We want a benchtop chemistry analyzer for winery labs and small contract labs that still do sugars, acids and sulphite by hand. The operator loads samples and reagents, presses start on the lab's PC and walks away. We'd sell about 300 a year through dealers, who also repair them, so every job has to be possible with hand tools. I need parts and labour near €3,000, and no more than €40,000 of tooling in total.

It stands on a 600 mm bench under a shelf: at most 600 wide, 560 deep and 450 high, including when it's open for loading. One person carries it, so 18 kg at most. 230 V mains through a C14 inlet, 150 W, USB type B, and the lab's 6 mm bore waste hose. Kits come in 15, 8 and 4 mL bottles (25, 20.5 and 15 mm across, all 54 high). I want room for at least five, five and fourteen of those, plus 18 samples in 12 or 13 x 75 mm tubes or 2 mL cups, and 35 tests per load. Doses run from 3 to 400 µL, with 3 µL repeating within 3 %. Each test ends up at 300 to 600 µL, is held at 37 °C and is read at 340, 405, 505, 545, 580 and 630 nm. Reagents should stay at least 6 °C below the room.

People will spill things, and someone will leave a cap on a bottle; neither may wreck it. Opening the guard must stop all motion. It has to pass IEC 61010-1. We do final assembly, wiring and test here. Around us we have moulders, a foundry, sheet-metal and machine shops, a plastics former, printing bureaus, an extruder, platers and a board assembler.

---

**One line for the needle**

A needle has to reach bottles, samples, a wash place and reaction cells. I could move it in X, Y and Z over a fixed deck. But the cells have to travel to a photometer anyway, so one Y slide exists already. A second slide of the same parts, under the reagents, costs less than a beam that travels with its motor and leads. So the beam stays fixed, the needle moves in X and Z, and rack and cell carrier each slide in Y beneath it. Everything it visits lies on one line across the machine.

The rack holds 6, 6 and 16 bottles and 20 samples. The carrier holds eight strips of five cells, 40 tests. The needle travels from x = −191 to +109 mm. The outermost bottle column is at −188.5 and the last cell at +108, so the margins are 2.5 and 1 mm. Slide travel is 170 mm: the rack needs 144, but the front strip reaches the light only at 169.

Each slide runs on two 8 mm hardened rods with polymer bushes. Profile rails would be stiffer, but a 3 kg rack puts 15 N on each rod, and 15 × 256³/(48 × 210,000 × 201) is 0.12 mm of sag, harmless because the needle senses the liquid's level. The left rod guides. The right one lies in slots and is locked last, so the two need no matched pitch.

A 42 mm motor of 0.3 N m on a 20-tooth pulley (40 mm a turn) gives 0.3 × 2π/0.04 = 47 N. I count on 42 N at standstill and 28 N at speed. The rack needs about 3 N to accelerate at 1 m/s² and 6 N for friction. The X carriage, about 1 kg on a 12 mm rail, uses the same motor and belt. Its rail bar is 24 × 14 mm aluminium on three posts; 10 N in the middle of the 188 mm span bends it by 0.004 mm.

**Small doses, and a needle that gets hit**

A 500 µL syringe with 30 mm of stroke moves 16.7 µL per millimetre. On an 8 mm lead, 3 µL would be under five full motor steps. On a 1 mm lead it is 36, so I take that, with a sprung anti-backlash nut, a preloaded rail block and two bearings drawn together by a lock nut. Force is no issue: one bar on the 4.6 mm piston is 1.7 N. The pump's rear plate rises through the deck and carries the valve, so barrel and drive share one frame. I estimate 0.7 µL lost in bending at each reversal. The controller must take that up before a dose, and 3 µL depends on its being the same every time.

The lift is a 5 mm screw of 10 mm lead, turned by a 35 mm motor. So steep a screw can run back. An arm of about 0.15 kg puts 1.5 × 10/2π = 2.4 N mm on it, which the unpowered motor's detent has to hold. It hardly stops an arm already on its way down, so a constant-force spring of about 1.5 N must carry the arm; its room in the head has to be worked out.

For the forgotten cap, the needle's holder slides up 6 mm against a spring. At 0.255 N/mm the spring gives 1.5 N at rest and 3.1 N at the end. The 1.2 × 0.6 mm needle, taken as 78 mm free, buckles at π² × 18,400/(4 × 78²) = 7.5 N. At 150 mm/s those 6 mm last 40 ms, in which a Hall sensor must stop the drives; after that the lift's full force reaches the needle. A sideways knock has no such protection, so the controller must let neither the carriage nor the slide under the needle move before the lift's home switch reports it up.

**Warm strips, cold bottles, one light path**

Reading strips where they stand would send the light through all eight in a row. So a toothed fork pushes one strip at a time sideways into a fixed reader. The beam hole is 2.6 mm and a cell is 5.3 mm wide there, so even with the fork's 1 mm of play the beam stays clear of the cell's side walls. A cell holds about 750 µL to the brim; 300 µL stands well over the beam, which crosses 5 mm above the strip's foot. One halogen lamp and a wheel with six filters serve all wavelengths, and two blind places give the dark reading. The reader is unheated, so a strip goes back to the carrier between readings.

The carrier is milled aluminium over a 15 W foil. Metal and full strips take roughly 4.5 kJ to rise 15 K, so about five minutes before losses. The cold block has some 0.05 m² of surface; at 5 W/m²K and 10 K that is 2.5 W of leakage. Two thermoelectric modules at full voltage could draw 96 W of my 150. In series they take 24 V × 0.9 A = 22 W; whether that cools enough hangs on how warm their heat sink gets, which must be worked out.

**Shells, spills and the bench**

A lid hinged at the roof's front edge would stand far above the 450 mm shelf. A visor that turns about two low pivots rolls back inside the hood, and its handle never rises above 398 mm. A magnet in it works a switch on the drivers' sleep line.

Injection tools for shells half a metre across would use up the tooling money. Tub, deck and hood are vacuum-formed from 3 mm ABS, with leaning walls and holes routed afterwards. Tub and deck are V0 grade, since they close the mains bay. Only the two small head covers and the strips are moulded. The chassis is 3 mm aluminium 5052, laser-cut and bent, about 1.2 kg. Steel of the same thickness would add 2.3 kg and bring the machine close to 18. Posts, sleds and the pump's plates are milled from 6061.

A drip tray hangs in the chassis under the middle of the rack's track; it doesn't reach the track's ends. The mains supply stands right behind the rear one, so an L-shaped ABS dam, 8 mm high, is glued on the chassis there. It passes behind the motor, then between track and main board as far as the tray. The tray's rim is 1.5 mm high, so liquid runs into it with 8 − 1.5 = 6.5 mm of dam to spare. Some can leave on the left, where the chassis has no lip for the last 10 mm before the dam; it falls into the tub, whose floor has vents, so the dam needs a leg forward to that lip. The deck's ledge ends above the dam, only 183 − 182.6 = 0.4 mm from its rear face, so a drip from there can land behind it. The supply's case stands 7.5 mm above the chassis, clear of a few drops, but the dam must move back to the bulkhead at 186 mm, for 186 − 182.6 = 3.4 mm, and that place must be part of the spill test. The front end is still unprotected: liquid can pool there round the rack's home switch, whose lead leaves it 1 mm above the chassis. The sled's flag runs only 4 mm above the chassis, so either a low dam must fit under it and round the end block, or switch and flag must sit higher. That must still be drawn. The main board has a sloping roof with side lips. The wash cup drains straight down to an elbow in the tub's floor and on to a barb at the rear.

I buy motors, rails, rods, belts, syringe, valve, lamp, filters and an enclosed 24 V, 200 W supply. The carriage and both slides have cable chains. The lift has only a free loop between two clamps; I estimate its 5 mm lead bends to 19 mm radius, which is tight for a moving lead, so its life is to be tested.

**Building and repairing it**

Supply, main board, slides, pump, photometer and posts go on the open chassis, which then gets its tub. Deck, beam and head follow; the board's roof goes on after every lead is plugged, then visor and hood. For repair the hood comes off with four screws. With the probe's cover off, its tube and wire free and one clip pulled, the needle leaves upward with its holder. The lamp comes out rearward, but the wiring loom behind it must first leave its clips.

**Against the request**

- Size: met, 530 × 501 × 398 mm of the 600 × 560 × 450 allowed, with the visor at any angle, over the screw heads at the rear but without the plugs, which have 560 − 501 = 59 mm.
- Mass: met on my estimate of 15 kg against 18; to be weighed.
- 230 V, 150 W: to be tested. Heater, lamp, cooler, fans and valve take 54 W, and drivers switch off at rest. The board's 6.3 A fuse doesn't enforce the limit: it carries 151 W without blowing, before supply losses.
- Bottles and tests: met, with 6, 6 and 16 bottles for 5, 5 and 14, and 40 tests for 35. Samples: 20 places for 18, met for cups; tubes to be tested. A 13 mm tube would have no play in a 13 mm seat, so the seats are bored to 13.5 mm, which gives it 13.5 − 13 = 0.5 mm and leaves 16 − 13.5 = 2.5 mm of wall between them. A 12 mm tube has 13.5 − 12 = 1.5 mm of play and leans more, so the fit is to be tested with both sizes, needle going in. A 75 mm tube passes 3 mm under the head, and the needle stops about 6 mm above its floor, because the holder's clip meets the rim.
- Doses of 3 to 400 µL: range met, from 36 motor steps to four fifths of the 500 µL stroke; 3 % at 3 µL to be tested.
- Test volume of 300 to 600 µL: met. A cell holds 750 µL, and 300 µL stands 12 mm above the strip's foot, where the beam ends at 5 + 2.6/2 = 6.3 mm.
- Six wavelengths: filters fitted. Noise at 340 nm, where the lamp is weakest, to be tested.
- 37 °C, and reagents 6 °C below the room: to be tested, including the strip's cooling in the reader.
- Cap left on: to be tested. The spring's 3.1 N is well under the needle's 7.5, but only if the sensor stops the lift within the 6 mm.
- Spills: not met until the front end of the rack's track is protected too and the rear dam is changed; then to be tested, with drips off the deck's ledge behind the rear dam as well.
- Guard stops motion: not met until the lift has its spring. The switch cuts all seven drives; the unpowered lift's hold is then to be tested, standing and on its way down.
- C14, USB B, waste hose: met. The waste run under the tub falls under 1 mm in 250, so some liquid stays in it; the rear hanger must hold the port lower.
- Hand-tool repair: to be tested; the lamp is the slow job.
- Start on the PC and walk away: to be tested once there is software for controller and PC, which isn't in this model.
- IEC 61010-1: to be tested. Earth studs, fused inlet and V0 shells are there for it.
- €3,000 and €40,000: not costed; both sums must be worked out before release. Formed shells, shared slide parts, plain rods and few moulds serve them.

The model that follows doesn't yet have the lift's spring or the spill protection at the front end of the rack's track. Please don't release it before both are in and the rear dam is changed: the first protects people, the second the rack's home switch, and the dam the mains supply.

design.py (build123d, millimetres) builds the pieces and their assembly, and ends with product, the parts list, where each made piece names the folder of its shop programs. Its other words: bodies: what moves as one, the first standing still; joins: how the copies of a body hold; joints: a tree, each at 0 in the pose drawn; stops: copies that meet at the end of a range; couples: gears, screws, belts and cables; followers: pushed along until they touch; springs: their two ends; cables: drawn only; order: each copy with the way it comes from, and how far; show: about six seconds of the product at work; pushed: stays until it is moved on; yearly: how many are made in a year; spec: the ratings, loads, sizes and flows of such a product; drives: what moves each axis; tools: tool points with their payload. Part 1 of 5:

FILE: design.py
"""Benchtop discrete chemistry analyzer: a pipetting gantry over a cooled rack"""

import functools
import math
from dataclasses import dataclass

from build123d import *


# ---------------------------------------------------------------- sizes
# Tub and deck
WIDTH, DEPTH, WALL = 530, 500, 3
FOOT_H, SEAM_Z, SEAM_GAP, DECK_Z, FLOOR_Z = 28, 110, 0.3, 155, 115
KINK_Y, NOSE_X = -112, 234
NOSE_R, KINK_R, REAR_R = 42, 120, 52
TUB_DRAFT, CHIN_DRAFT, TUB_R, DECK_DRAFT, DECK_R = 5, 19, 28, 5, 24
WELL_DRAFT, LIP_R, FLOOR_R = 3, 5, 3
PLAN = [(-NOSE_X, -DEPTH / 2, NOSE_R), (NOSE_X, -DEPTH / 2, NOSE_R), (WIDTH / 2, KINK_Y, KINK_R),
        (WIDTH / 2, DEPTH / 2, REAR_R), (-WIDTH / 2, DEPTH / 2, REAR_R), (-WIDTH / 2, KINK_Y, KINK_R)]
ISLAND_L, ISLAND_R, ISLAND_REAR, WELL_R = -46, 58, -20, 140
WELLS = [(-220, -201, 16), (ISLAND_L, -201, 10), (ISLAND_L, ISLAND_REAR, 8), (ISLAND_R, ISLAND_REAR, 8), (ISLAND_R, -188, 12),
         (WELL_R, -188, 10), (WELL_R, 25, 8), (221, 25, 10), (221, 204, 14), (-220, 204, 14)]
ISLAND_PLATE_H, ISLAND_PLATE_STEP, WALL_SCREW_Z = 33, -22, 128
SWELL = 0.18  # a formed wall may come out this much thicker, on the side away from the tool
LEDGE_Y, TRIM = 185, 2.4  # the wells' floor stays only behind this line; it is routed out this far inside their rim
BOTTLE_X, BOTTLE_Y, BOTTLE_Z, POCKET_W = 7, -135, 79, 70
POCKET = [(BOTTLE_X + i * POCKET_W / 2, BOTTLE_Y + j * POCKET_W / 2, 10) for i, j in ((-1, -1), (1, -1), (1, 1), (-1, 1))]
PUMP_X, RECESS_DEEP = 186, 3
RECESS = [(153, -183, 8), (219, -183, 8), (219, 17, 8), (153, 17, 8)]
SLOT_Y, SLOT_L, SLOT_W = -128, 64, 8
PUMP_WINDOW = [(PUMP_X + i * 23.5, 3 + j * 6.5, 3) for i, j in ((-1, -1), (1, -1), (1, 1), (-1, 1))]  # under the valve
FEET = [(x, y) for x in (-203, 203) for y in (-173, 190)]
VENT_X, VENT_Y, VENT_L, VENT_W = range(-30, 181, 15), -120, 60, 8  # air inlet under the tub, beside the drip tray
WASTE_Y, WASTE_Z, HANGER_T, HANGER_GLUE = (100, 213), 15, 6, 0.12  # the waste line runs under the tub, through a hanger, to a port at the rear
PORT_X, PORT_Z, PORT_W, PORT_LOW, PANEL_LAP = 75, 83, 196, 58, 14  # notch in the tub, which the rear panel closes from inside

# Hood and visor
HOOD_X, HOOD_REAR, HOOD_Z = 242, 220, 375
HOOD_SIDE_DRAFT, HOOD_REAR_DRAFT, HOOD_CORNER, HOOD_EDGE = 3.3, 8.5, 62, 55
RIB_Y, RIB_X, RIB_W, RIB_H, RIB_BLEND = (36, 78, 120), 172, 32, 9, 6
HOOD_FRONT = [(-60, DECK_Z, 0), (-33, 202, 190), (12, 286, 110), (-3, 386, 0)]  # side view of the trimmed edge: y, z, radius
HOOD_SCREW_Y, HOOD_SCREW_Z, HOOD_SLOT_W, HOOD_SLOT_L = 91, 163, 4.6, 10.5
HOOD_REAR_SCREW_X = 120
PIVOT_Y, PIVOT_Z, PIVOT_HOLE, LUG_X, LUG_T, GLUE_LINE = 2, 166, 5.2, 229, 6, 0.05
FRICTION_D, FRICTION_T, WASHER_T, DISC_SPRING_H, LUG_FOOT, TAB_T = 20, 1, 1, 0.55, 50, 8
VISOR_R, VISOR_X, VISOR_CORNER, VISOR_DRAFT, VISOR_FLAT = 203, 233, 44, 3.3, FRICTION_D / 2
VISOR_HALF, VISOR_LOBE, VISOR_BACK, VISOR_SWING = 44, 10, 41, 87.2
HANDLE_AT, HANDLE_PITCH, HANDLE_W, HANDLE_H, HANDLE_T = 44, 76, 94, 29, 14
VISOR_MAGNET_R, VISOR_MAGNET_D = 45, 6  # works the visor switch

# Chassis
CHASSIS_Z, CHASSIS_T, CHASSIS_X, CHASSIS_FRONT, CHASSIS_REAR = 40, 3, 229, -195, 224
SHEET_T, THIN_T, BULKHEAD_Y, PANEL_FOOT, PANEL_KNEE = 2, 1.5, 186, 211, 229
DOWEL_D, DOWEL_L, DOWEL_OUT, DOWEL_HOLE, DOWEL_FLOAT, DOWEL_LEAD = 3, 8, 2.5, 3.02, 0.5, 0.3
DRIP_BOX, DRIP_R, DRIP_T, DRIP_DEEP, DRIP_DRAFT, DRIP_FLANGE = (-175, -50, -132, 87), 14, 1.5, 7, 10, 4  # window for the drip tray
DAM_LEFT, DAM_RIGHT, DAM_REAR, DAM_W, DAM_H = -213, -97, 183, 3, 8  # behind the rack's track, and between it and the main board
ROOF_LEFT, ROOF_RIGHT, ROOF_FRONT, ROOF_REAR, ROOF_Z, ROOF_FALL = -100, 29, 80, 179.5, 93, 4  # over the main board; it falls to the front
ROOF_LIP_H, ROOF_LIP_L, ROOF_SCREW_X, ROOF_SCREW_Y = 8, 94, (-80, 10), 193.5
BOARD_X, BOARD_Y, BOARD_L, BOARD_W, BOARD_T, BOARD_LIFT, PIN_PITCH = -35, 138, 120, 90, 1.6, 7, 2.5
BOARD_HOLES = [(i * (BOARD_L / 2 - 4), j * (BOARD_W / 2 - 4)) for i in (-1, 1) for j in (-1, 1)]
AXES = ["rack", "carriage", "lift", "carrier", "shuttle", "wheel", "syringe"]
PLUGS = {**{f"{name} motor": (16.6 * (k - 3), 22) for k, name in enumerate(AXES)},
         **{name: (11 * (k - 4), -40) for k, name in enumerate([*(f"{axis} home" for axis in AXES), "level"])}, "detector": (45.3, -40), "visor": (-53, -11),
         "cooler": (-40, 40), "heater": (-22, 40), "lamp": (-9, 40), "valve": (1, 40), "fan": (11, 40), "usb": (24, 40), "supply": (41, 39)}
FAN_X, FAN_W, FAN_T, FAN_HOLES, USB_X, INLET_X, INLET_UP, INLET_DEEP = (7, 61), 50, 15, 40, 96, 137, 4, 36

# Belt drives, GT2
BELT_W, BELT_T, PULLEY_R, SMALL_PULLEY_R, PULLEY_OUT, IDLER_OUT = 6, 0.9, 6.1, 4.85, 14, 10
BELT_MM_A_TURN = 40

# Gantry, from the chassis under the middle of the beam's face
BEAM_Y, BEAM_X, BEAM_T, BEAM_LOW, BEAM_TOP, BEAM_PITCH = 47, 218, 6, 155, 203, 172
BAR_W, BAR_LOW, BAR_TOP = 24, 181, 195
POST_X, POST_T, POST_DEEP = (-213, -34, 154), 8, 53
RAIL_Y, RAIL_X, RAIL_L, RAIL_PITCH = 20, 15, 350, 25  # MGN12
X_BELT_Y, X_BELT_Z, X_MOTOR_X, X_IDLER_X, BRACKET_T, IDLER_PLATE_T = 43, 189, -170, 192, 4, 6
X_RANGE = (-194, 106)  # between the corners of the visor
POST_SCREW_Y, POST_DOWEL_Y = (18, 31), (10, 39)
CHAIN_Y, CHAIN_W, CHAIN_END_L, CHAIN_SLACK, SHELF_Z, SHELF_X = 72, 15, 26, 160, 154, (-16, 170)  # cable chain 10 x 10 on its shelf
SHIELD = [(-39, 94, 2), (-3, 94, 2), (-3, 107, 2), (170, 107, 2), (180, 121, 8), (216, 152, 1), (216, BEAM_LOW - 0.5, 1), (-39, BEAM_LOW - 0.5, 1)]
SHIELD_T = 1.5

# Head, from the lower end of the lift screw
HEAD_AT = (25, 15, 187)
Z_POST_X, Z_POST_W, Z_POST_FRONT, Z_POST_REAR, LIFT_H = 6, 11, -7, 24, 135
KEEPER_T, LIFT_FLOAT, LIFT_BEARING_W, LIFT_SPACER_T = 1.5, 1, 4, 1.5  # the screw hangs in its upper bearing, and floats in the foot
Z_RAIL_Y, Z_RAIL_PITCH, Z_BLOCK_Z, Z_LEAD, Z_RANGE = 15, 15, 115.5, 10, (-100, 2)  # MGN7
TOP_PLATE_T, Z_BELT_SPAN, Z_BELT_ANGLE, Z_TAKE_UP, Z_PILOT_SLOT = 5, 45, 21, 0.75, 22.5
X_BLOCK_X, SADDLE_Z, SADDLE_T, HEAD_PLATE_T = 35, 61, 8, 6
PROBE_X, PROBE_Y, PROBE_TIP, PROBE_L, PROBE_D, PROBE_WALL = -22, -51, 3, 109, 1.2, 0.3
TIP_D, TIP_L = 0.8, 4
HOLDER_D, HOLDER_L, HOLDER_HEAD, HOLDER_TOP, HOLDER_RELIEF, HOLDER_Z = 6, 26, 9, 5, 18, 94
CRASH_TRAVEL, SPRING_D, SPRING_WIRE, SPRING_L, SPRING_FREE, SPRING_COILS = 6, 7.6, 0.5, 12, 18, 6  # the probe gives way at 1.5 to 3 N
RING_D, RING_T, GROOVE_D, GROOVE_W, E_CLIP_T = 5, 3, 5, 0.8, 0.7  # ring magnet; groove for DIN 6799 5
ARM_Z, ARM_T, COVER_T, COVER_DRAFT = 78, 10, 2, 1
SHUT_OFF, WINDOW_TOP = 3, 146  # the edges of the covers' openings lean, for the mould's halves shut there
HEAD_COVER_BOX, HEAD_COVER_LEVEL = (-36, 64, Z_POST_FRONT - COVER_T, 71, 62, 162), 112
PROBE_COVER_BOX, PROBE_COVER_LEVEL = (-38, -2, -61, 15, 72, 142), ARM_Z + 4
LEVEL_L, LEVEL_W, LEVEL_HOLES = 54, 22, [(6, -23), (6, 19)]  # level-sensing board
LEVEL_PLUG, LEVEL_PAD, DETECTOR_PLUG = (-4, 20), (-5, -17), (0, 9)
CLAMP_D, CLAMP_REACH, CLAMP_LEAN, CLAMP_SPACER = 6.4, 9, 15, 12  # the clamps at both ends of the lift's loop close on lead and tube

# Y slides under rack and carrier, from the chassis under the front block's face
ROD_D, ROD_L, ROD_X, ROD_Z, BUSH_D, BUSH_L = 8, 280, 30, 16, 10, 10
END_T, END_H, SLED_W, SLED_L, SLED_H, BUMPER_L, Y_TRAVEL = 12, 24, 76, 70, 36, 8, 170
Y_BELT_Z, Y_IDLER_Y, Y_MOTOR_Y = 23, -12, 303
END_W = SLED_W - 2  # the chain's bracket, on the sled's flank, passes beside the rear block
ROD_FLOAT, BUSH_BORE = 0.5, 8.1  # the right rod floats sideways until it is locked; a bush closes to 8.06 in its seat
SLED_Y = END_T + BUMPER_L + SLED_L / 2
SLED_HOLES = [(i * 33, j * 18) for i in (-1, 1) for j in (-1, 1)]
Y_CHAIN_X, Y_CHAIN_Y, Y_CHAIN_W, Y_CHAIN_H, Y_CHAIN_END_L, Y_CHAIN_SLACK = -47, 21, 12, 10, 22, 97  # cable chain 7 x 7, R18, from the middle of its sled
ANGLE_W, ANGLE_T, ANGLE_FRONT, ANGLE_REAR = 15, 3, 5, 43  # the chain's bracket

# Rack, from the top of its sled
SINK_H, SINK_FRONT, SINK_REAR, FINS, FIN_PITCH, FIN_T, FAN_PLATE_T = 28, -70, 52, 9, 5.75, 1.5, 6
RACK_FAN_W, RACK_FAN_HOLES = 30, 24
TRAY_T, PELTIER_W, PELTIER_T, PELTIER_AT = 3, 40, 4, [(-3, -36), (-3, 12)]
TRAY_HOLES, SLEEVE_D = [(i * 33, y) for i in (-1, 1) for y in (-64, 46)], 4.5
COLD_PAD, GASKET_T, TAPE_T = (-24, 23, -57, 47), 3, 1.4  # the cold block stands on the modules by its pad, with foam under the rest and round its sides
LEAD_PITCH, LEAD_WAY_X, LEAD_WAY_REAR = 35, 26, 62  # the modules' leads leave to the right
SEALED_LEADS = [(24, 1.5), (21.5, 1.5), (18.5, 2)]  # x and diameter of each where it leaves
JACKET_L, JACKET_R, JACKET_Y, JACKET_TOP, JACKET_T, JACKET_SEAM, JACKET_LAP, JACKET_BEND = -67, 38, 87, 92, 2, 24, 9.5, 10
COLD_H, COLD_FLOOR, FOAM_T, LID_T = 35, 4, 12, 3
LID_PINS, LID_PIN_L = [(-34, 54), (30.5, -74.5)], 36  # the lid goes on one way only
LARGE_D, MEDIUM_D, SMALL_D = 25, 20.5, 15  # bottles of 15, 8 and 4 mL
LARGE_AT = [(-48.5, 67.5 - 27 * k) for k in range(6)]
MEDIUM_AT = [(-23, 67.5 - 27 * k) for k in range(6)]
SMALL_AT = [(x, y - 19 * k) for x, y in ((1, 58.5), (21, 68)) for k in range(8)]
SAMPLE_AT = [(x, 68 - 16 * k) for x in (52, 73) for k in range(10)]
SAMPLE_L, SAMPLE_R, SAMPLE_H, SAMPLE_D = 40, 85, 31, 13.5
TUBE_SEAT_D, TUBE_SEAT_DEEP = 11, 2  # the round bottom of a 12 x 75 or 13 x 75 tube sinks into a dimple in the tray

# Cuvette carrier, from the top of its sled
CELLS, CELL_PITCH, CELL_W, CELL_PATH, STRIP_H, STRIP_T, STRIP_DRAFT = 5, 7, 5.8, 5.6, 27, 8, 0.6
STRIP_L = CELLS * CELL_PITCH + CELL_PITCH - CELL_W
STRIP_X, STRIP_Y = 10, [-44 + 13 * k for k in range(8)]
INSULATOR_T, CARRIER_LEFT, CARRIER_RIGHT, CARRIER_L, CARRIER_H, CARRIER_FLOOR = 6, -11, 28, 122, 22, 5
HEATER_LEAD_Y = 40
INSULATOR_CORNER = 8  # clears the motor's screw, wherever the belt's tension sets the motor
FENCE_GAP, FENCE_T, FENCE_Y, FENCE_LEG, FENCE_LOW, FENCE_TOP = 0.6, 3, 158, 16, 6.6, 20

OPTICS_AT = (139, 40, 92)
READER_FRONT, READER_SLOT, READER_REAR = -10, 4.3, 13
READER = [(-23, -9, 1), (-15, -9, 3.2), (-15, -17, 2), (44, -17, 2), (44, 54, 2), (-23, 54, 2)]
MODULE, PINION_TEETH, PINION_X, PINION_Z, TRANSFER_TRAVEL, FORK_PLAY = 0.8, 18, -4, 39, 60, 1
SHUTTLE_RANGE = (0.2 - FORK_PLAY, TRANSFER_TRAVEL + FORK_PLAY - 0.2)
SHUTTLE_L, SHUTTLE_R, SHUTTLE_LOW, STOP_PIN_X, STOP_PIN_Z = -72, 16.5, 23, 13, 27
FILTER_R, FILTER_D, WHEEL_D, WHEEL_Y, WHEEL_T, INDEX_R = 22, 10, 58, 68, 5, 13
FILTER_STOPS = (8, 3.2, 1.8, 1.6, 1.5, 1.4)  # behind the filters of 340 to 630 nm: they bring the six blanks within 6 to 1
CASE_Y, CASE_W, CASE_T, CASE_FLOOR, CASE_LID, LAMP_L = 60, 66, 16, 6, 5, 33
TUBE_D, TUBE_L, TUBE_BORE, SPIGOT_D, SPIGOT_L, LENS_SEAT = 14, CASE_Y - READER_REAR, 8, 11.94, 3.5, 9
PINION_W, PINION_HUB_D, WHEEL_HUB_D, WHEEL_HUB_L = 8, 11, 14, 6
DETECTOR_L, DETECTOR_W, DETECTOR_Z, DETECTOR_HOLES = 32, 26, 6, [(-12, 9), (12, 9)]

# Syringe pump, from the lead screw under the valve
PUMP_Z, PUMP_PLATE_T, PUMP_REAR, PUMP_FRONT, PUMP_W = 105, 8, -1, -104, 50
PUMP_BEARING_D, PUMP_BEARING_W, PUMP_FLANGE_D, PUMP_FLANGE_T = 16, 5, 18, 1  # two flanged bearings F625, back to back; the lock nut draws their play out
PUMP_BOSS_D, PUMP_BOSS_H = 20, 1  # keeps the two bearings apart
BED_W, BED_H, BED_TOP, PUMP_RAIL_L, PUMP_BLOCK_Y = 30, 15, -27, 95, -33  # MGN12
NUT_Y, NUT_L, NUT_TOP, PUMP_LEAD, STROKE, NUT_PCD = -14, 34, 24, 1, 30, 16
NUT_LOW, NUT_BASE_T, FINGER_H = BED_TOP + 13, 9, 12
SYRINGE_Z, VALVE_Z, VALVE_Y, VALVE_REAR, PORT_PITCH, BARREL_L, PLUNGER_END = 55, 49, -10, 11, 16, 70, -100
SOLENOID_W, SOLENOID_T, SOLENOID_L, SOLENOID_Y = 24, 10, 35, PUMP_REAR + PUMP_PLATE_T / 2  # the valve's body and coil hang under its manifold
INTAKE_TUBE_D, PROBE_TUBE_D = 3.2, 1.6

# Fittings on the deck
PROBE_LINE, CUP_X = HEAD_AT[1] + PROBE_Y, HEAD_AT[0] + PROBE_X
CUP_D, CUP_H, PAD_W, PAD_T, RINSE_X, RINSE_H = 26, 22, 28, 5, 34, 20
CUP_WALL, CUP_FLOOR, CUP_SLOPE, CUP_PILOT_D, CUP_PILOT_L, CUP_STEM_L, DRAIN_D = 2, 6, 20, 16, 26, 39, 4.2
SUMP_D, SUMP_L = 12, 21  # inside the pilot, round the well
BARB_D, BARB_NECK, BARB_L = 8, 7, 4  # for hose of 6 bore
FOUNTAIN_D, FOUNTAIN_OUT, FOUNTAIN_H, FOUNTAIN_DEEP, FOUNTAIN_STEM, FOUNTAIN_LEAD = 4, 8, 9, 30, 23, 1.4
SIEVE_T, SIEVE_R, SIEVE_HOLE = 2, 7.3, 5.5
RINSE_D, UNION_HOLE = 12, 10.5
PILLAR_Y, UNION_Y = -67, -84
CHANNEL_W, CHANNEL_H, CHANNEL_T, CHANNEL_FRONT, CHANNEL_REAR = 54, 18, 2, -175, 12
TRAY_Z, TRAY_FRONT, TRAY_REAR, TRAY_LIP, PULL_Y, PULL_PITCH = 148, -180, -44, 12, -84, 64
COVER_RAIL_T, THIN_RAIL_T, THIN_RAIL_GLUE = 8, 3, 0.12  # the left rail is thin, to leave room for a finger beside the strips

# ---------------------------------------------------------------- frames of the units
UP, DOWN, LEFT, RIGHT, FRONT, REAR = (0, 0, 1), (0, 0, -1), (-1, 0, 0), (1, 0, 0), (0, -1, 0), (0, 1, 0)


def at(x, y, z, way=UP):
    """A place whose z axis points along `way`."""
    return Location(Plane((x, y, z), x_dir=(0, 1, 0) if way[0] else (1, 0, 0), z_dir=way))


WORLD, CHASSIS, DECK = Pos(), Pos(0, 0, CHASSIS_Z), Pos(0, 0, DECK_Z)
GANTRY, HEAD, OPTICS, PUMP = Pos(0, BEAM_Y, CHASSIS_Z), Pos(HEAD_AT), Pos(OPTICS_AT), Pos(PUMP_X, 0, PUMP_Z)
POSTS = [GANTRY * Pos(x, 0, 0) for x in POST_X]
SLIDES = [Pos(-140, -159, CHASSIS_Z), Pos(84, -140, CHASSIS_Z)]
RACK, CARRIER = (slide * Pos(0, SLED_Y, SLED_H) for slide in SLIDES)
VISOR = Pos(0, PIVOT_Y, PIVOT_Z) * Rot(-VISOR_BACK, 0, 0)
HANDLE = Rot(HANDLE_AT, 0, 0) * Pos(0, 0, VISOR_R)
BULKHEAD, STAND = CHASSIS * Pos(0, BULKHEAD_Y, 0), CHASSIS * Pos(BOTTLE_X, BOTTLE_Y, 0)
PANEL = Pos(0, DEPTH / 2 - WALL - (SEAM_Z - PORT_Z) * math.tan(math.radians(TUB_DRAFT)), PORT_Z) * Rot(-TUB_DRAFT, 0, 0)  # on the inside of the tub's wall
INLET, CASE_FANS = PANEL * at(INLET_X, 0, INLET_UP, REAR), [PANEL * at(x, -SHEET_T, 0, FRONT) for x in FAN_X]
FENCE = SLIDES[1] * Pos(STRIP_X + STRIP_L / 2 + FENCE_GAP, ROD_L / 2, 0)
CUP, DRAIN = DECK * Pos(CUP_X, PROBE_LINE, PAD_T), Pos(CUP_X, PROBE_LINE, FOOT_H)
HANGERS = [at(CUP_X, y, WASTE_Z, REAR) for y in WASTE_Y]
WASTE_PORT = at(CUP_X, WASTE_Y[1], WASTE_Z, FRONT)
ROOF = Pos(0, ROOF_REAR, ROOF_Z) * Rot(ROOF_FALL, 0, 0) * Pos(0, (ROOF_FRONT - ROOF_REAR) / math.cos(math.radians(ROOF_FALL)), 0)
HOLDER = HEAD * Pos(PROBE_X, PROBE_Y, HOLDER_Z)
SPRING_SEAT = HEAD * Pos(PROBE_X, PROBE_Y, ARM_Z - CRASH_TRAVEL)
CHAIN_ENDS = [GANTRY * Pos(0, CHAIN_Y, SHELF_Z), HEAD * Pos(CHAIN_END_L / 2, BEAM_Y + CHAIN_Y - HEAD_AT[1], SADDLE_Z + SADDLE_T)]
Y_CHAIN_ENDS = [sled * Pos(Y_CHAIN_X, Y_CHAIN_Y + y, z) * Rot(0, 0, -90) for sled in (RACK, CARRIER) for y, z in ((Y_TRAVEL / 2, -SLED_H), (0, 0))]  # fixed, moving
CHAIN_BRACKETS = [sled * Pos(-SLED_W / 2, 0, 0) * Rot(0, 180, 0) for sled in (RACK, CARRIER)]
PUMP_RAIL, PUMP_BLOCK = (PUMP * Pos(0, y, BED_TOP) * Rot(0, 0, 90) for y in ((PUMP_FRONT + PUMP_REAR) / 2, PUMP_BLOCK_Y))
VISOR_MAGNET = VISOR * Rot(VISOR_HALF, 0, 0) * at((VISOR_MAGNET_R - VISOR_FLAT) * math.tan(math.radians(VISOR_DRAFT)) - VISOR_X, -3, VISOR_MAGNET_R, RIGHT)
VISOR_SWITCH = at(-232, PIVOT_Y - VISOR_MAGNET_R, DECK_Z - WALL, DOWN)
CUVETTE_COVER = Pos((ISLAND_R + WELL_R) / 2, PULL_Y, TRAY_Z)
ISLAND_PLATE = Pos(0, ISLAND_REAR + GLUE_LINE, DECK_Z) * Rot(WELL_DRAFT, 0, 0)
HOOD_FIXES = [Rot(0, 0, turn) * Pos(HOOD_X - WALL - (HOOD_SCREW_Z - DECK_Z) * math.tan(math.radians(HOOD_SIDE_DRAFT)), y, HOOD_SCREW_Z)
              for turn, y in ((0, HOOD_SCREW_Y), (180, -HOOD_SCREW_Y))]
HOOD_REAR_FIXES = [Pos(x, HOOD_REAR - WALL - (HOOD_SCREW_Z - DECK_Z) * math.tan(math.radians(HOOD_REAR_DRAFT)), HOOD_SCREW_Z) * Rot(0, 0, 90)
                   for x in (-HOOD_REAR_SCREW_X, HOOD_REAR_SCREW_X)]
PIVOTS = [Pos(0, PIVOT_Y, PIVOT_Z) * Rot(0, 0, turn) * at(LUG_X, 0, 0, RIGHT) for turn in (0, 180)]
THIN_RAIL, COVER_RAIL = (Pos(x + side * ((DECK_Z - z) * math.tan(math.radians(WELL_DRAFT)) + line), 0, z) * Rot(0, -side * WELL_DRAFT, 0) * at((side - 1) * t / 2, 0, 0, RIGHT)
                         for x, side, t, line in ((ISLAND_R, 1, THIN_RAIL_T, THIN_RAIL_GLUE), (WELL_R, -1, COVER_RAIL_T, GLUE_LINE)) for z in [TRAY_Z - t * math.sin(math.radians(WELL_DRAFT))])
SEAM_TABS = [Rot(0, 0, turn) * Pos(size / 2 - WALL - GLUE_LINE, along, SEAM_Z)
             for turn, size, places in ((-90, DEPTH, (-120, 120)), (0, WIDTH, (-60, 150)), (180, WIDTH, (60, -150))) for along in places]
Z_MOTOR_AT = (Z_BELT_SPAN * math.cos(math.radians(Z_BELT_ANGLE)), Z_BELT_SPAN * math.sin(math.radians(Z_BELT_ANGLE)))
DECK_HOLES = [(DECK * Pos(CUP_X, PROBE_LINE, 0), CUP_PILOT_D + 0.2), (DECK * Pos(CUP_X, UNION_Y, 0), 5.5)]

# Motors, by the middle of their mounting face, the shaft along z
X_MOTOR = GANTRY * at(X_MOTOR_X, POST_DEEP + BRACKET_T, X_BELT_Z, FRONT)
Z_MOTOR = HEAD * at(*Z_MOTOR_AT, LIFT_H)
Y_MOTOR = at(-PULLEY_OUT, Y_MOTOR_Y, Y_BELT_Z, RIGHT)
PUMP_MOTOR = PUMP * at(0, PUMP_FRONT - PUMP_PLATE_T, 0, REAR)
PUMP_SEATS = [PUMP * at(0, PUMP_REAR - PUMP_BOSS_H, 0, FRONT), PUMP * at(0, PUMP_REAR + PUMP_PLATE_T, 0, REAR)]  # under the bearings' flanges
TRANSFER_MOTOR = OPTICS * at(PINION_X, READER_REAR, PINION_Z, FRONT)
WHEEL_MOTOR = OPTICS * at(FILTER_R, CASE_Y + CASE_T + CASE_LID, 0, FRONT)
X_IDLER = GANTRY * at(X_IDLER_X, POST_DEEP, X_BELT_Z, FRONT)
Y_IDLER = at(IDLER_OUT, Y_IDLER_Y, Y_BELT_Z, LEFT)
PULLEYS = [motor * Pos(0, 0, PULLEY_OUT) for motor in (X_MOTOR, *(slide * Y_MOTOR for slide in SLIDES))]
IDLERS = [X_IDLER, *(slide * Y_IDLER for slide in SLIDES)]
Z_PULLEYS = [HEAD * Pos(x, y, LIFT_H + LIFT_BEARING_W + LIFT_SPACER_T) for x, y in ((0, 0), Z_MOTOR_AT)]

# Home switches, by the middle of their slot's foot, and Hall switches, by their face
SWITCHES = [GANTRY * Pos(-166, RAIL_Y + 10, BAR_TOP) * Rot(0, 0, 90),
            *(slide * Pos(SLED_W / 2 + 0.5, END_T + BUMPER_L / 2, 0) * Rot(0, 0, 180) for slide in SLIDES),
            PUMP * at(-PUMP_W / 2 - 0.5, PUMP_REAR, -10, FRONT) * Rot(0, 0, 180)]
FLAGS = [*(slide * at(SLED_W / 2, END_T + BUMPER_L + 8, 7.5, RIGHT) * Rot(0, 0, 180) for slide in SLIDES), PUMP * at(-PUMP_W / 2, NUT_Y - 8, -10, LEFT)]
HALLS = [HEAD * at(-6.5, 16, LIFT_H), OPTICS * at(-10, -7.2, SHUTTLE_LOW + 4, FRONT), OPTICS * at(FILTER_R + INDEX_R, CASE_Y + CASE_FLOOR, 0, FRONT)]
MAGNETS = [hall * Pos(0, 0, -gap - 2) for hall, gap in zip(HALLS, (Z_RANGE[1], 0.2, WHEEL_Y - CASE_Y - CASE_FLOOR))]
FILTERS = [OPTICS * at(FILTER_R, WHEEL_Y + WHEEL_T - 3, 0, REAR) * Rot(0, 0, 45 * k) * Pos(-FILTER_R, 0, 0) for k in range(8)]
LEVEL_BOARD = HEAD * Pos(-24, -14, ARM_Z + ARM_T)
DETECTOR_BOARD = OPTICS * at(0, READER_FRONT, DETECTOR_Z, FRONT)
MAIN_BOARD = CHASSIS * Pos(BOARD_X, BOARD_Y, BOARD_LIFT)
SUPPLY, SUPPLY_HOLES = BULKHEAD * at(-108, SHEET_T, 35, REAR), [(x, y) for x in (-80, 80) for y in (-12.5, 12.5)]
RACK_FANS = [RACK * at(i * (RACK_FAN_W + 1) / 2, SINK_FRONT - FAN_PLATE_T, SINK_H - RACK_FAN_W / 2 - 0.5, FRONT) for i in (-1, 1)]
CUT_OUT = RACK * at(-SLED_W / 2, 38, 22, LEFT)
EARTH = CHASSIS * Pos(195, 212, 0)
BONDS = [BULKHEAD * at(180, SHEET_T, 30, REAR), PANEL * at(INLET_X, -SHEET_T, -19, FRONT)]
GROMMETS = [BULKHEAD * at(x, 0, z, REAR) for x, z in ((2, 22), (107, 36))]
# Each cover leans by its draft, so that the wall that is screwed on stands upright.
HEAD_COVER = HEAD * Pos(0, Z_POST_FRONT, HEAD_COVER_LEVEL) * Rot(COVER_DRAFT, 0, 0) * Pos(0, -Z_POST_FRONT, -HEAD_COVER_LEVEL)
PROBE_COVER = HEAD * Pos(PROBE_COVER_BOX[0], 0, PROBE_COVER_LEVEL) * Rot(0, -COVER_DRAFT, 0) * Pos(-PROBE_COVER_BOX[0], 0, -PROBE_COVER_LEVEL)
HEAD_CLIP = HEAD_COVER * Pos(HEAD_COVER_BOX[0], 0, HEAD_COVER_LEVEL) * Rot(0, COVER_DRAFT, 0) * at(0, 58, -35, LEFT) * Rot(0, 0, -90 - CLAMP_LEAN)
LIFT_CLIP = HEAD * at(-11 - CLAMP_SPACER, 6, 121, LEFT) * Rot(0, 0, 90 + CLAMP_LEAN)
LOOM_CLIPS = [BULKHEAD * at(x, 0, 60, FRONT) for x in (150, 70)]
LOOM_CLIP_D, GROMMET_HOLE = 14, 14

# Cable ties on adhesive bases, each closed on its leads, which run along its x axis
ALONG = Rot(0, 0, 90)
LEAD_TIE_D, MOTOR_TIE_D, PAIR_TIE_D, BUNDLE_TIE_D, LOOM_TIE_D = 2, 3, 4, 5.2, 8.6
CHAIN_TIES = [end * Pos(-Y_CHAIN_END_L / 2 - 6, 0, 0) for end in Y_CHAIN_ENDS]
FAN_TIES = [RACK * at(i * 45, y, SINK_H, DOWN) * ALONG for i in (-1, 1) for y in (-60, 40)]
HOME_TIES = [CHASSIS * Pos(-25, y, 0) * ALONG for y in (-95, 20)]
TUBE_TIES = [GANTRY * at(x, CHAIN_Y, SHELF_Z - THIN_T, DOWN) for x in (15, 110)]
RACK_TIES = [RACK * at(-12, LEAD_WAY_REAR, SINK_H, DOWN), CHASSIS * Pos(-198, 115, 0) * ALONG, BULKHEAD * at(-145, 0, 30, FRONT)]
BAR_TIES = [GANTRY * at(x, BEAM_T + BAR_W - 6, BAR_LOW, DOWN) for x in (-128, -68)]
POST_TIES = [POSTS[1] * at(POST_T / 2, 21, z, RIGHT) * ALONG for z in (102, 55)]
PUMP_TIES = [PUMP * at(PUMP_W / 2, y, -43, RIGHT) for y in (PUMP_FRONT - PUMP_PLATE_T / 2, PUMP_REAR + PUMP_PLATE_T / 2)]

# ---------------------------------------------------------------- fixings
CAP, BUTTON, SUNK, PAN, SET = "ISO4762", "ISO7380", "ISO10642", "ISO7045", "ISO4026"
PITCH = {2: 0.4, 2.5: 0.45, 3: 0.5, 4: 0.7, 5: 0.8}
CLEARANCE = {2: 2.4, 2.5: 2.9, 3: 3.4, 4: 4.5, 5: 5.5}
COUNTERBORE = {2: 4.4, 2.5: 5.2, 3: 6.2, 4: 8, 5: 10}
CAP_HEAD = {2: 3.8, 2.5: 4.5, 3: 5.5, 4: 7, 5: 8.5}
CLINCH = {3: (4.2, 6.3, 1.5), 4: (5.4, 7.9, 2), 5: (6.4, 8.7, 2)}  # self-clinching nuts: shank, body, height


@dataclass
class Screws:
    """Screws of one size and one job; each place lies under a head, with z pointing away from the work."""
    kind: str
    d: float
    length: float
    places: list

    def within(self, frame):
        return [frame.inverse() * place for place in self.places]

    def behind(self, grip):
        """The places of their nuts or washers, `grip` under the heads."""
        return [place * at(0, 0, -grip, DOWN) for place in self.places]

    def copies(self):
        return [place * make_screw(self.kind, self.d, self.length) for place in self.places]


def spread(frames, places):
    """Each of the places in each of the frames."""
    return [frame * place for frame in (frames if isinstance(frames, list) else [frames]) for place in places]


def square(side, z, other=None):
    """Four places on a rectangle about the z axis."""
    return [Pos(i * side / 2, j * (other or side) / 2, z) for i in (-1, 1) for j in (-1, 1)]


UNDER = -CHASSIS_T
POST_DOWELS = spread(POSTS, [Pos(0, y, 0) for y in POST_DOWEL_Y])
END_DOWELS = spread(SLIDES, [Pos(-ROD_X, y, 0) for y in (END_T / 2, ROD_L - END_T / 2)])
# Set screws, idler screws and the screws on all that moves go in with thread-locker; those in or through ABS or acrylic have a dry nylon patch instead
SCREWS = {
    "Foot screw": Screws(CAP, 5, 25, [at(x, y, FOOT_H - 10, DOWN) for x, y in FEET]),
    "Earth screw": Screws(BUTTON, 4, 12, [EARTH * at(0, 0, UNDER, DOWN)]),
    "Bond screw": Screws(BUTTON, 4, 8, spread(BONDS, [at(0, 0, -SHEET_T, DOWN)])),
    "Bulkhead screw": Screws(BUTTON, 3, 8, spread(BULKHEAD, [at(x, 13, UNDER, DOWN) for x in (-170, -55, 55, 170)])),
    "Panel screw": Screws(BUTTON, 3, 8, spread(CHASSIS, [at(PORT_X + x, PANEL_FOOT + 7, UNDER, DOWN) for x in (-80, 0, 80)])),
    "Tub screw": Screws(BUTTON, 3, 8, spread(PANEL, [at(PORT_X + i * (PORT_W + PANEL_LAP) / 2, WALL + SWELL, 17, REAR) for i in (-1, 1)])),
    "Supply screw": Screws(BUTTON, 3, 6, spread(SUPPLY, [at(x, y, -SHEET_T, DOWN) for x, y in SUPPLY_HOLES])),
    "Inlet screw": Screws(CAP, 3, 6, spread(INLET, [Pos(x, 0, 2) for x in (-29, 29)])),
    "USB screw": Screws(BUTTON, 3, 6, spread(PANEL, [at(USB_X, 0, z, REAR) for z in (-13, 13)])),
    "Case fan screw": Screws(BUTTON, 3, 8, spread([PANEL * at(x, 0, 0, REAR) for x in FAN_X], square(FAN_HOLES, 0))),
    "Main board screw": Screws(CAP, 3, 6, spread(MAIN_BOARD, [Pos(x, y, BOARD_T) for x, y in BOARD_HOLES])),
    "Stand screw": Screws(BUTTON, 4, 8, spread(STAND, [at(x, -47, SHEET_T) for x in (-16, 16)])),
    "Pillar screw": Screws(CAP, 4, 12, [CHASSIS * at(CUP_X, PILLAR_Y, UNDER, DOWN)]),
    "Post screw": Screws(CAP, 4, 14, spread(POSTS, [at(0, y, UNDER, DOWN) for y in POST_SCREW_Y])),
    "End block screw": Screws(CAP, 4, 12, spread(SLIDES, [at(x, y, UNDER, DOWN) for y in (END_T / 2, ROD_L - END_T / 2) for x in (-17, 17)])),
    "Rod set screw": Screws(SET, 3, 4, spread(SLIDES, [at(x, y, END_H) for x in (-ROD_X, ROD_X) for y in (END_T / 2, ROD_L - END_T / 2)])),
    "Idler post screw": Screws(CAP, 3, 10, spread(SLIDES, [at(IDLER_OUT + x, Y_IDLER_Y, UNDER, DOWN) for x in (4, 14)])),
    "Idler screw": Screws(CAP, 5, 20, spread(IDLERS, [Pos(0, 0, IDLER_OUT + 4.5)])),
    "Motor bracket screw": Screws(CAP, 4, 8, spread(SLIDES, [at(13, Y_MOTOR_Y + y, SHEET_T) for y in (-12, 12)])),
    "Slide motor screw": Screws(BUTTON, 3, 6, spread([slide * Y_MOTOR for slide in SLIDES], square(31, SHEET_T))),
    "Pulley set screw": Screws(SET, 3, 5, spread(PULLEYS, [at(7, 0, -7, RIGHT)])),
    "Belt clamp screw": Screws(BUTTON, 3, 10, spread(SLIDES, [at(x, SLED_Y, Y_BELT_Z + PULLEY_R + BELT_T + 3) for x in (-7.5, 7.5)])),
    "Switch screw": Screws(CAP, 3, 6, spread(SWITCHES, [Pos(-10, 0, 2.5)])),
    "Flag screw": Screws(BUTTON, 3, 6, spread(FLAGS, [Pos(0, 0, 1)])),
    "Chain bracket screw": Screws(BUTTON, 3, 8, spread([RACK, CARRIER], [at(-SLED_W / 2 - ANGLE_T, y, -9, LEFT) for y in (10, 28)])),
    "Slide chain screw": Screws(SUNK, 3, 6, spread(Y_CHAIN_ENDS, [Pos(x, 0, SHEET_T) for x in (-7, 0.5)])),
    "Sink screw": Screws(SUNK, 3, 35, spread(RACK, [at(x, y, SINK_H) for x, y in SLED_HOLES])),
    "Tray screw": Screws(BUTTON, 3, 8, spread(RACK, [at(x, y, SINK_H + TRAY_T) for x, y in TRAY_HOLES])),
    "Cold block screw": Screws(CAP, 3, 45, spread(RACK, [at(x, y, SINK_H + PELTIER_T + COLD_H) for x, y in ((-34, -54), (-34, 27), (30.5, -55.5), (30.5, 39.5))])),
    "Sample row screw": Screws(BUTTON, 3, 12, spread(RACK, [at((SAMPLE_L + SAMPLE_R) / 2, y, SINK_H, DOWN) for y in (-52, 44)])),
    "Jacket screw": Screws(BUTTON, 3, 8, [RACK * at(JACKET_L, 0, 63, LEFT)]),
    "Lap screw": Screws(BUTTON, 3, 8, spread(RACK, [at(JACKET_SEAM + 5, j * (JACKET_Y + JACKET_T), 72, (0, j, 0)) for j in (-1, 1)])),
    "Fan plate screw": Screws(BUTTON, 3, 12, spread(RACK, [at(x, SINK_FRONT - FAN_PLATE_T, SINK_H / 2, FRONT) for x in (-34, 34)])),
    "Rack fan screw": Screws(CAP, 2.5, 14, spread(RACK_FANS, [Pos(k * RACK_FAN_HOLES / 2, k * RACK_FAN_HOLES / 2, 10) for k in (-1, 1)])),
    "Insulator screw": Screws(SUNK, 3, 12, spread(CARRIER, [at(x, y, INSULATOR_T) for x, y in SLED_HOLES])),
    "Carrier screw": Screws(CAP, 3, 16, spread(CARRIER, [at(STRIP_X + x, y, 16) for x in (-5, 12) for y in (-55.6, 55.6)])),
    "Fence screw": Screws(BUTTON, 3, 6, spread(FENCE, [at(14, i * (FENCE_Y - FENCE_LEG / 2), FENCE_T) for i in (-1, 1)])),
    "Pump plate screw": Screws(CAP, 4, 14, spread(CHASSIS, [at(PUMP_X + x, y, UNDER, DOWN) for y in (PUMP_FRONT - 4, PUMP_REAR + 4) for x in (-15, 15)])),
    "Pump motor screw": Screws(CAP, 3, 12, spread(PUMP_MOTOR, square(31, PUMP_PLATE_T))),
    "Pump bed screw": Screws(CAP, 3, 16, spread(PUMP, [at(x, y, BED_TOP - 10, way) for y, way in ((PUMP_FRONT - PUMP_PLATE_T, FRONT), (PUMP_REAR + PUMP_PLATE_T, REAR)) for x in (-9, 9)])),
    "Pump rail screw": Screws(CAP, 3, 10, spread(PUMP_RAIL, [Pos(RAIL_PITCH * (k - 1.5), 0, 3.5) for k in range(4)])),
    "Nut block screw": Screws(CAP, 3, 12, spread(PUMP_BLOCK, square(20, NUT_LOW + NUT_BASE_T - BED_TOP))),
    "Coupling screw": Screws(SET, 3, 5, spread(PUMP_MOTOR, [at(7, 0, z, RIGHT) for z in (17, 28)])),
    "Lead nut screw": Screws(CAP, 3, 10, spread(PUMP, [at(0, NUT_Y + 3.5, k * NUT_PCD / 2, REAR) for k in (-1, 1)])),
    "Finger screw": Screws(CAP, 3, 20, spread(PUMP, [at(0, NUT_Y - y, NUT_TOP + FINGER_H) for y in (6, NUT_L - 6)])),
    "Plunger screw": Screws(CAP, 3, 12, [PUMP * at(0, PLUNGER_END - 8, SYRINGE_Z, FRONT)]),
    "Valve screw": Screws(CAP, 3, 16, spread(PUMP, [at(x, SOLENOID_Y, VALVE_Z + 8) for x in (-17, 17)])),
    "Reader screw": Screws(CAP, 4, 25, spread(OPTICS, [at(POST_X[2] - OPTICS_AT[0], READER_FRONT + 6, z, FRONT) for z in (-11, 46)])),
    "Reader joint screw": Screws(CAP, 3, 16, spread(OPTICS, [at(x, READER_FRONT + 4, z, FRONT) for x, z in ((-9, -11), (34, 46))])),
    "Transfer motor screw": Screws(CAP, 2.5, 8, spread(TRANSFER_MOTOR, square(23, 5.5))),
    "Pinion screw": Screws(SET, 3, 4, [TRANSFER_MOTOR * at(6, 0, 5.5, RIGHT)]),
    "Detector screw": Screws(CAP, 2.5, 6, spread(DETECTOR_BOARD, [Pos(x, y, BOARD_T) for x, y in DETECTOR_HOLES])),
    "Wheel case screw": Screws(SUNK, 4, 14, spread(OPTICS, [at(POST_X[2] - OPTICS_AT[0], CASE_Y + CASE_FLOOR, z, REAR) for z in (-16, 16)])),
    "Wheel lid screw": Screws(CAP, 3, 12, spread(WHEEL_MOTOR * Rot(180, 0, 0), square(54, 0))),
    "Wheel motor screw": Screws(CAP, 2.5, 5, spread(WHEEL_MOTOR, square(23, 2.4))),
    "Wheel screw": Screws(SET, 3, 4, [WHEEL_MOTOR * at(6, 0, 15.5, RIGHT)]),
    "Lamp house screw": Screws(SUNK, 3, 12, spread(OPTICS, [at(-4, CASE_Y + CASE_T, z, FRONT) for z in (-11, 11)])),
    "Lamp screw": Screws(SET, 3, 8, [OPTICS * at(0, CASE_Y + CASE_T + CASE_LID + LAMP_L - 5, 14.5)]),
    "Spill cover screw": Screws(BUTTON, 3, 12, spread(POSTS[1], [at(-POST_T / 2, y, 78, LEFT) for y in (12, 30)])),
    "Cup screw": Screws(SET, 3, 6, [CUP * at(-PAD_W / 2, 0, -PAD_T / 2, LEFT)]),
    "Ledge screw": Screws(BUTTON, 3, 8, [at(x, BULKHEAD_Y + 9.5, FLOOR_Z) for x in (-150, 150)]),
    "Board cover screw": Screws(BUTTON, 3, 10, [at(x, ROOF_SCREW_Y, FLOOR_Z + THIN_T) for x in ROOF_SCREW_X]),
    "Island screw": Screws(BUTTON, 4, 12, [at(CUP_X, PILLAR_Y, DECK_Z)]),
    "Wall screw": Screws(BUTTON, 3, 10, [Pos(WELL_R - (DECK_Z - WALL_SCREW_Z) * math.tan(math.radians(WELL_DRAFT)), PUMP_REAR + PUMP_PLATE_T / 2, WALL_SCREW_Z) * Rot(0, WELL_DRAFT, 0) * at(0, 0, 0, LEFT)]),
    "Bar screw": Screws(CAP, 4, 16, spread(POSTS, [at(0, y, BAR_TOP - 6) for y in (12, 24)])),
    "Beam screw": Screws(SUNK, 3, 12, spread(GANTRY, [at(k * BEAM_PITCH, 0, BAR_TOP - 6, FRONT) for k in (-1, 0, 1)])),
    "X rail screw": Screws(CAP, 3, 10, spread(GANTRY, [at(RAIL_X + RAIL_PITCH * (k - 6.5), RAIL_Y, BAR_TOP + 3.5) for k in (0, 2, 4, 6, 7, 10, 11, 13)])),
    "X bracket screw": Screws(CAP, 4, 12, [frame * at(0, POST_DEEP + t, z, REAR) for frame, t in zip(POSTS[::2], (BRACKET_T, IDLER_PLATE_T)) for z in (163, 175)]),
    "X motor screw": Screws(CAP, 3, 8, spread(X_MOTOR, square(31, BRACKET_T))),
    "Shelf screw": Screws(BUTTON, 3, 8, spread(POSTS[1:], [at(0, POST_DEEP + THIN_T, SHELF_Z - 10, REAR)])),
    "Chain screw": Screws(BUTTON, 3, 5, spread(CHAIN_ENDS, [Pos(x, 0, THIN_T) for x in (-8, 0)])),
    "Clip screw": Screws(BUTTON, 3, 6, [HEAD_CLIP * Pos(0, -CLAMP_REACH, 1)]),
    "Lift clip screw": Screws(CAP, 3, 20, [LIFT_CLIP * Pos(0, -CLAMP_REACH, 1)]),
    "Shield screw": Screws(PAN, 4, 10, spread(GANTRY, [at(x, -SHIELD_T, z, FRONT) for x, z in ((POST_X[1], 113), (POST_X[2], 114), (POST_X[2], 139))])),
    "Saddle screw": Screws(CAP, 3, 8, spread(HEAD * Pos(X_BLOCK_X, BEAM_Y + RAIL_Y - HEAD_AT[1], SADDLE_Z), square(20, 5))),
    "X clamp screw": Screws(CAP, 3, 25, spread(HEAD, [at(X_BLOCK_X, BEAM_Y + X_BELT_Y - HEAD_AT[1] + y, SADDLE_Z + SADDLE_T) for y in (-5.5, 5.5)])),
    "Head plate screw": Screws(CAP, 3, 12, spread(HEAD, [at(x, Z_POST_REAR, SADDLE_Z + SADDLE_T / 2, FRONT) for x in (24, 48)])),
    "Lock screw": Screws(BUTTON, 3, 6, [HEAD * at(53, Z_POST_REAR, 41, FRONT)]),  # only plugs a thread for a shipping lock
    "Z post screw": Screws(SUNK, 3, 12, spread(HEAD, [at(Z_POST_X + Z_POST_W / 2, Z_POST_REAR + HEAD_PLATE_T, z, REAR) for z in (30, 75)])),
    "Z rail screw": Screws(CAP, 2, 6, spread(HEAD, [at(Z_POST_X - 2.5, Z_RAIL_Y, LIFT_H / 2 + Z_RAIL_PITCH * k, LEFT) for k in range(-3, 3)])),
    "Z foot screw": Screws(SUNK, 3, 10, spread(HEAD, [at(Z_POST_X + Z_POST_W / 2, y, -4, DOWN) for y in (0, 17)])),
    "Top plate screw": Screws(SUNK, 3, 12, spread(HEAD, [at(Z_POST_X + Z_POST_W / 2, y, LIFT_H + TOP_PLATE_T) for y in (4, 18)])),
    "Z motor screw": Screws(BUTTON, 3, 8, spread(Z_MOTOR, square(26, TOP_PLATE_T))),
    "Screw pulley screw": Screws(SET, 3, 4, [Z_PULLEYS[0] * at(-6, 0, 2.5, LEFT)]),
    "Z pulley screw": Screws(SET, 3, 4, [Z_PULLEYS[1] * at(6, 0, 2.5, RIGHT)]),
    "Slider screw": Screws(CAP, 2, 8, spread(HEAD * at(-2, Z_RAIL_Y, Z_BLOCK_Z, LEFT), square(12, 6, 13))),
    "Arm screw": Screws(SUNK, 3, 12, spread(HEAD, [at(-6, y, ARM_Z + ARM_T / 2, RIGHT) for y in (-1, 11)])),
    "Level board screw": Screws(CAP, 2.5, 6, spread(LEVEL_BOARD, [Pos(x, y, BOARD_T) for x, y in LEVEL_HOLES])),

    "Probe cover screw": Screws(BUTTON, 3, 8, [HEAD * at(PROBE_COVER_BOX[0], 4, PROBE_COVER_LEVEL, LEFT)]),
    "Head cover screw": Screws(BUTTON, 4, 8, spread(HEAD, [at(Z_POST_X + Z_POST_W / 2 + 1, Z_POST_FRONT - COVER_T, z, FRONT) for z in (69, 121)])),
    "Handle screw": Screws(BUTTON, 4, 10, spread(VISOR * HANDLE, [at(i * HANDLE_PITCH / 2, 0, -WALL, DOWN) for i in (-1, 1)])),
    "Pivot screw": Screws(BUTTON, 5, 20, spread(PIVOTS, [Pos(0, 0, FRICTION_T + WALL + WASHER_T + DISC_SPRING_H)])),
    "Hood screw": Screws(BUTTON, 4, 12, spread(HOOD_FIXES, [Rot(0, -HOOD_SIDE_DRAFT, 0) * at(0, 0, 0, RIGHT) * Pos(0, 0, WALL)])),
    "Hood rear screw": Screws(BUTTON, 4, 12, spread(HOOD_REAR_FIXES, [Rot(0, -HOOD_REAR_DRAFT, 0) * at(0, 0, 0, RIGHT) * Pos(0, 0, WALL)])),
    "Pull screw": Screws(BUTTON, 3, 8, spread(CUVETTE_COVER, [at(0, i * PULL_PITCH / 2, 0, DOWN) for i in (-1, 1)])),
}
BULKHEAD_NUTS = SCREWS["Bulkhead screw"].behind(CHASSIS_T + SHEET_T) + SCREWS["Ledge screw"].behind(WALL + SHEET_T) + SCREWS["Board cover screw"].behind(THIN_T + WALL + SHEET_T)
PANEL_NUTS = SCREWS["Panel screw"].behind(CHASSIS_T + SHEET_T) + SCREWS["Inlet screw"].behind(2 + SHEET_T) + SCREWS["Tub screw"].behind(WALL + SWELL + SHEET_T)
SPILL_NUTS, SHELF_NUTS = SCREWS["Spill cover screw"].behind(POST_T + SHEET_T), SCREWS["Chain screw"].behind(2 * THIN_T)[:2]
CHASSIS_NUTS = SCREWS["Stand screw"].behind(SHEET_T + CHASSIS_T) + SCREWS["Motor bracket screw"].behind(SHEET_T + CHASSIS_T)

# ---------------------------------------------------------------- features, added to or cut from the part in hand
CUT = Mode.SUBTRACT


def outline(points, grow=0.0):
    """A face with the corners (u, v, radius); `grow` moves the sides of a counter-clockwise one outward."""
    points, edges, ends = [(*p, 0)[:3] for p in points], [], []
    for before, (x, y, r), after in zip([points[-1], *points], points, [*points[1:], points[0]]):
        p = Vector(x, y)
        u, v = (p - Vector(before[:2])).normalized(), (Vector(after[:2]) - p).normalized()
        turn = math.atan2(u.cross(v).Z, u.dot(v))
        p += (Vector(u.Y, -u.X) + Vector(v.Y, -v.X)) * (grow / (1 + u.dot(v)))
        r = r and r + grow * math.copysign(1, turn)
        run = r * math.tan(abs(turn) / 2)
        ends.append((p - u * run, p + v * run))
        if r:
            edges.append(Edge.make_tangent_arc(p - u * run, u, p + v * run))
    edges += [Edge.make_line(a[1], b[0]) for a, b in zip(ends, [*ends[1:], ends[0]]) if (a[1] - b[0]).length > 1e-6]
    return Face(Wire(edges))


def rectangle(u0, u1, v0, v1, r=0):
    return [(u0, v0, r), (u1, v0, r), (u1, v1, r), (u0, v1, r)]


def prism(points, along, lo, hi, mode=Mode.ADD, grow=0.0):
    """An outline in the other two axes, extruded along "x", "y" or "z" from lo to hi."""
    plane, way = {"x": (Plane.YZ.offset(lo), RIGHT), "y": (Plane.XZ.offset(-lo), REAR), "z": (Plane.XY.offset(lo), UP)}[along]
    extrude(plane * outline(points, grow), hi - lo, dir=way, mode=mode)


def block(x0, x1, y0, y1, z0, z1, r=0, mode=Mode.ADD):
    prism(rectangle(x0, x1, y0, y1, r), "z", z0, z1, mode)


def rounds(places, d, z0, z1, mode=Mode.ADD):
    """Cylinders along the z axis of each place."""
    add(spread(places, [Solid.make_cylinder(d / 2, z1 - z0, Plane.XY.offset(z0))]), mode=mode)


def turned(profile, places=WORLD, mode=Mode.ADD):
    """A profile (radius, z) revolved about the z axis of each place."""
    add(spread(places, [Solid.revolve(Plane.XZ * outline(profile), 360, Axis.Z)]), mode=mode)


def seat(places, d, depth, lead=0.4):
    """Bores that go down from each place, with a lead-in chamfer."""
    turned([(0, 0), (d / 2 + lead, 0), (d / 2, -lead), (d / 2, -depth), (0, -depth)], places, CUT)


def slots(places, length, width, z0, z1):
    """Round-ended slots along the x axis of each place."""
    face = outline(rectangle(-length / 2, length / 2, -width / 2, width / 2, width / 2))
    add(spread(places, [Solid.extrude(Pos(0, 0, z0) * face, (0, 0, z1 - z0))]), mode=CUT)


def clear(name, frame, sunk=0):
    """Clearance holes for a set of screws, with their countersinks, or with counterbores `sunk` deep."""
    s = SCREWS[name]
    r, cone = CLEARANCE[s.d] / 2, 1.12 * s.d
    head = [(cone, 0), (r, r - cone)] if s.kind == SUNK else [(COUNTERBORE[s.d] / 2, sunk), (COUNTERBORE[s.d] / 2, 0), (r, 0)] if sunk else [(r, 0.5)]
    turned([(0, head[0][1]), *head, (r, -s.length), (0, -s.length)], s.within(frame), CUT)


def tap(name, frame, past=None):
    """Tapped holes for a set of screws: blind, with the tap drill's run-out, or right through to `past` beyond the tip."""
    s = SCREWS[name]
    p = PITCH[s.d]
    end = -s.length - (2 * p if past is None else past)
    pilot = [((s.d - p) / 2, end), ((s.d - p) / 2, end - 2 * p), (0, end - 2 * p)] if past is None else [(0, end)]
    top = 3 if s.kind == SET else 0
    turned([(0, top), (s.d / 2, top), (s.d / 2, end), *pilot], s.within(frame), CUT)


def dowel_holes(places, grip=DOWEL_L - DOWEL_OUT):
    """Reamed holes that go up from each place, tight for a dowel."""
    r, deep = DOWEL_D / 2 - 0.01, grip + 1.5
    turned([(0, 0), (r, 0), (r, deep), (0, deep + 0.6 * r)], places, CUT)


def band(line, t, r):
    """The outline of a sheet t thick, bent at the inner radius r along a middle line."""
    sides = [], []
    for k, p in enumerate(map(Vector, line)):
        u = (p - Vector(line[k - 1])).normalized() if k else None
        v = (Vector(line[k + 1]) - p).normalized() if k + 1 < len(line) else u
        u = v if u is None else u
        turn, out = u.cross(v).Z, (Vector(u.Y, -u.X) + Vector(v.Y, -v.X)) * (t / 2 / (1 + u.dot(v)))
        for side, sign in zip(sides, (1, -1)):
            q = p + out * sign
            side.append((q.X, q.Y, 0 if abs(turn) < 1e-9 else r + t * (turn * sign > 0)))
    return sides[0] + sides[1][::-1]


def drafted(points, z0, z1, angle, grow=0.0):
    """A solid from the outline at z0 that narrows by `angle` toward z1."""
    solid = Solid.extrude(Pos(0, 0, z0) * outline(points, grow), (0, 0, z1 - z0))
    sides = [f for f in solid.faces() if abs(f.normal_at().Z) < 0.5]
    return solid.draft(sides, Plane((0, 0, z0), z_dir=UP if z1 > z0 else DOWN), angle)
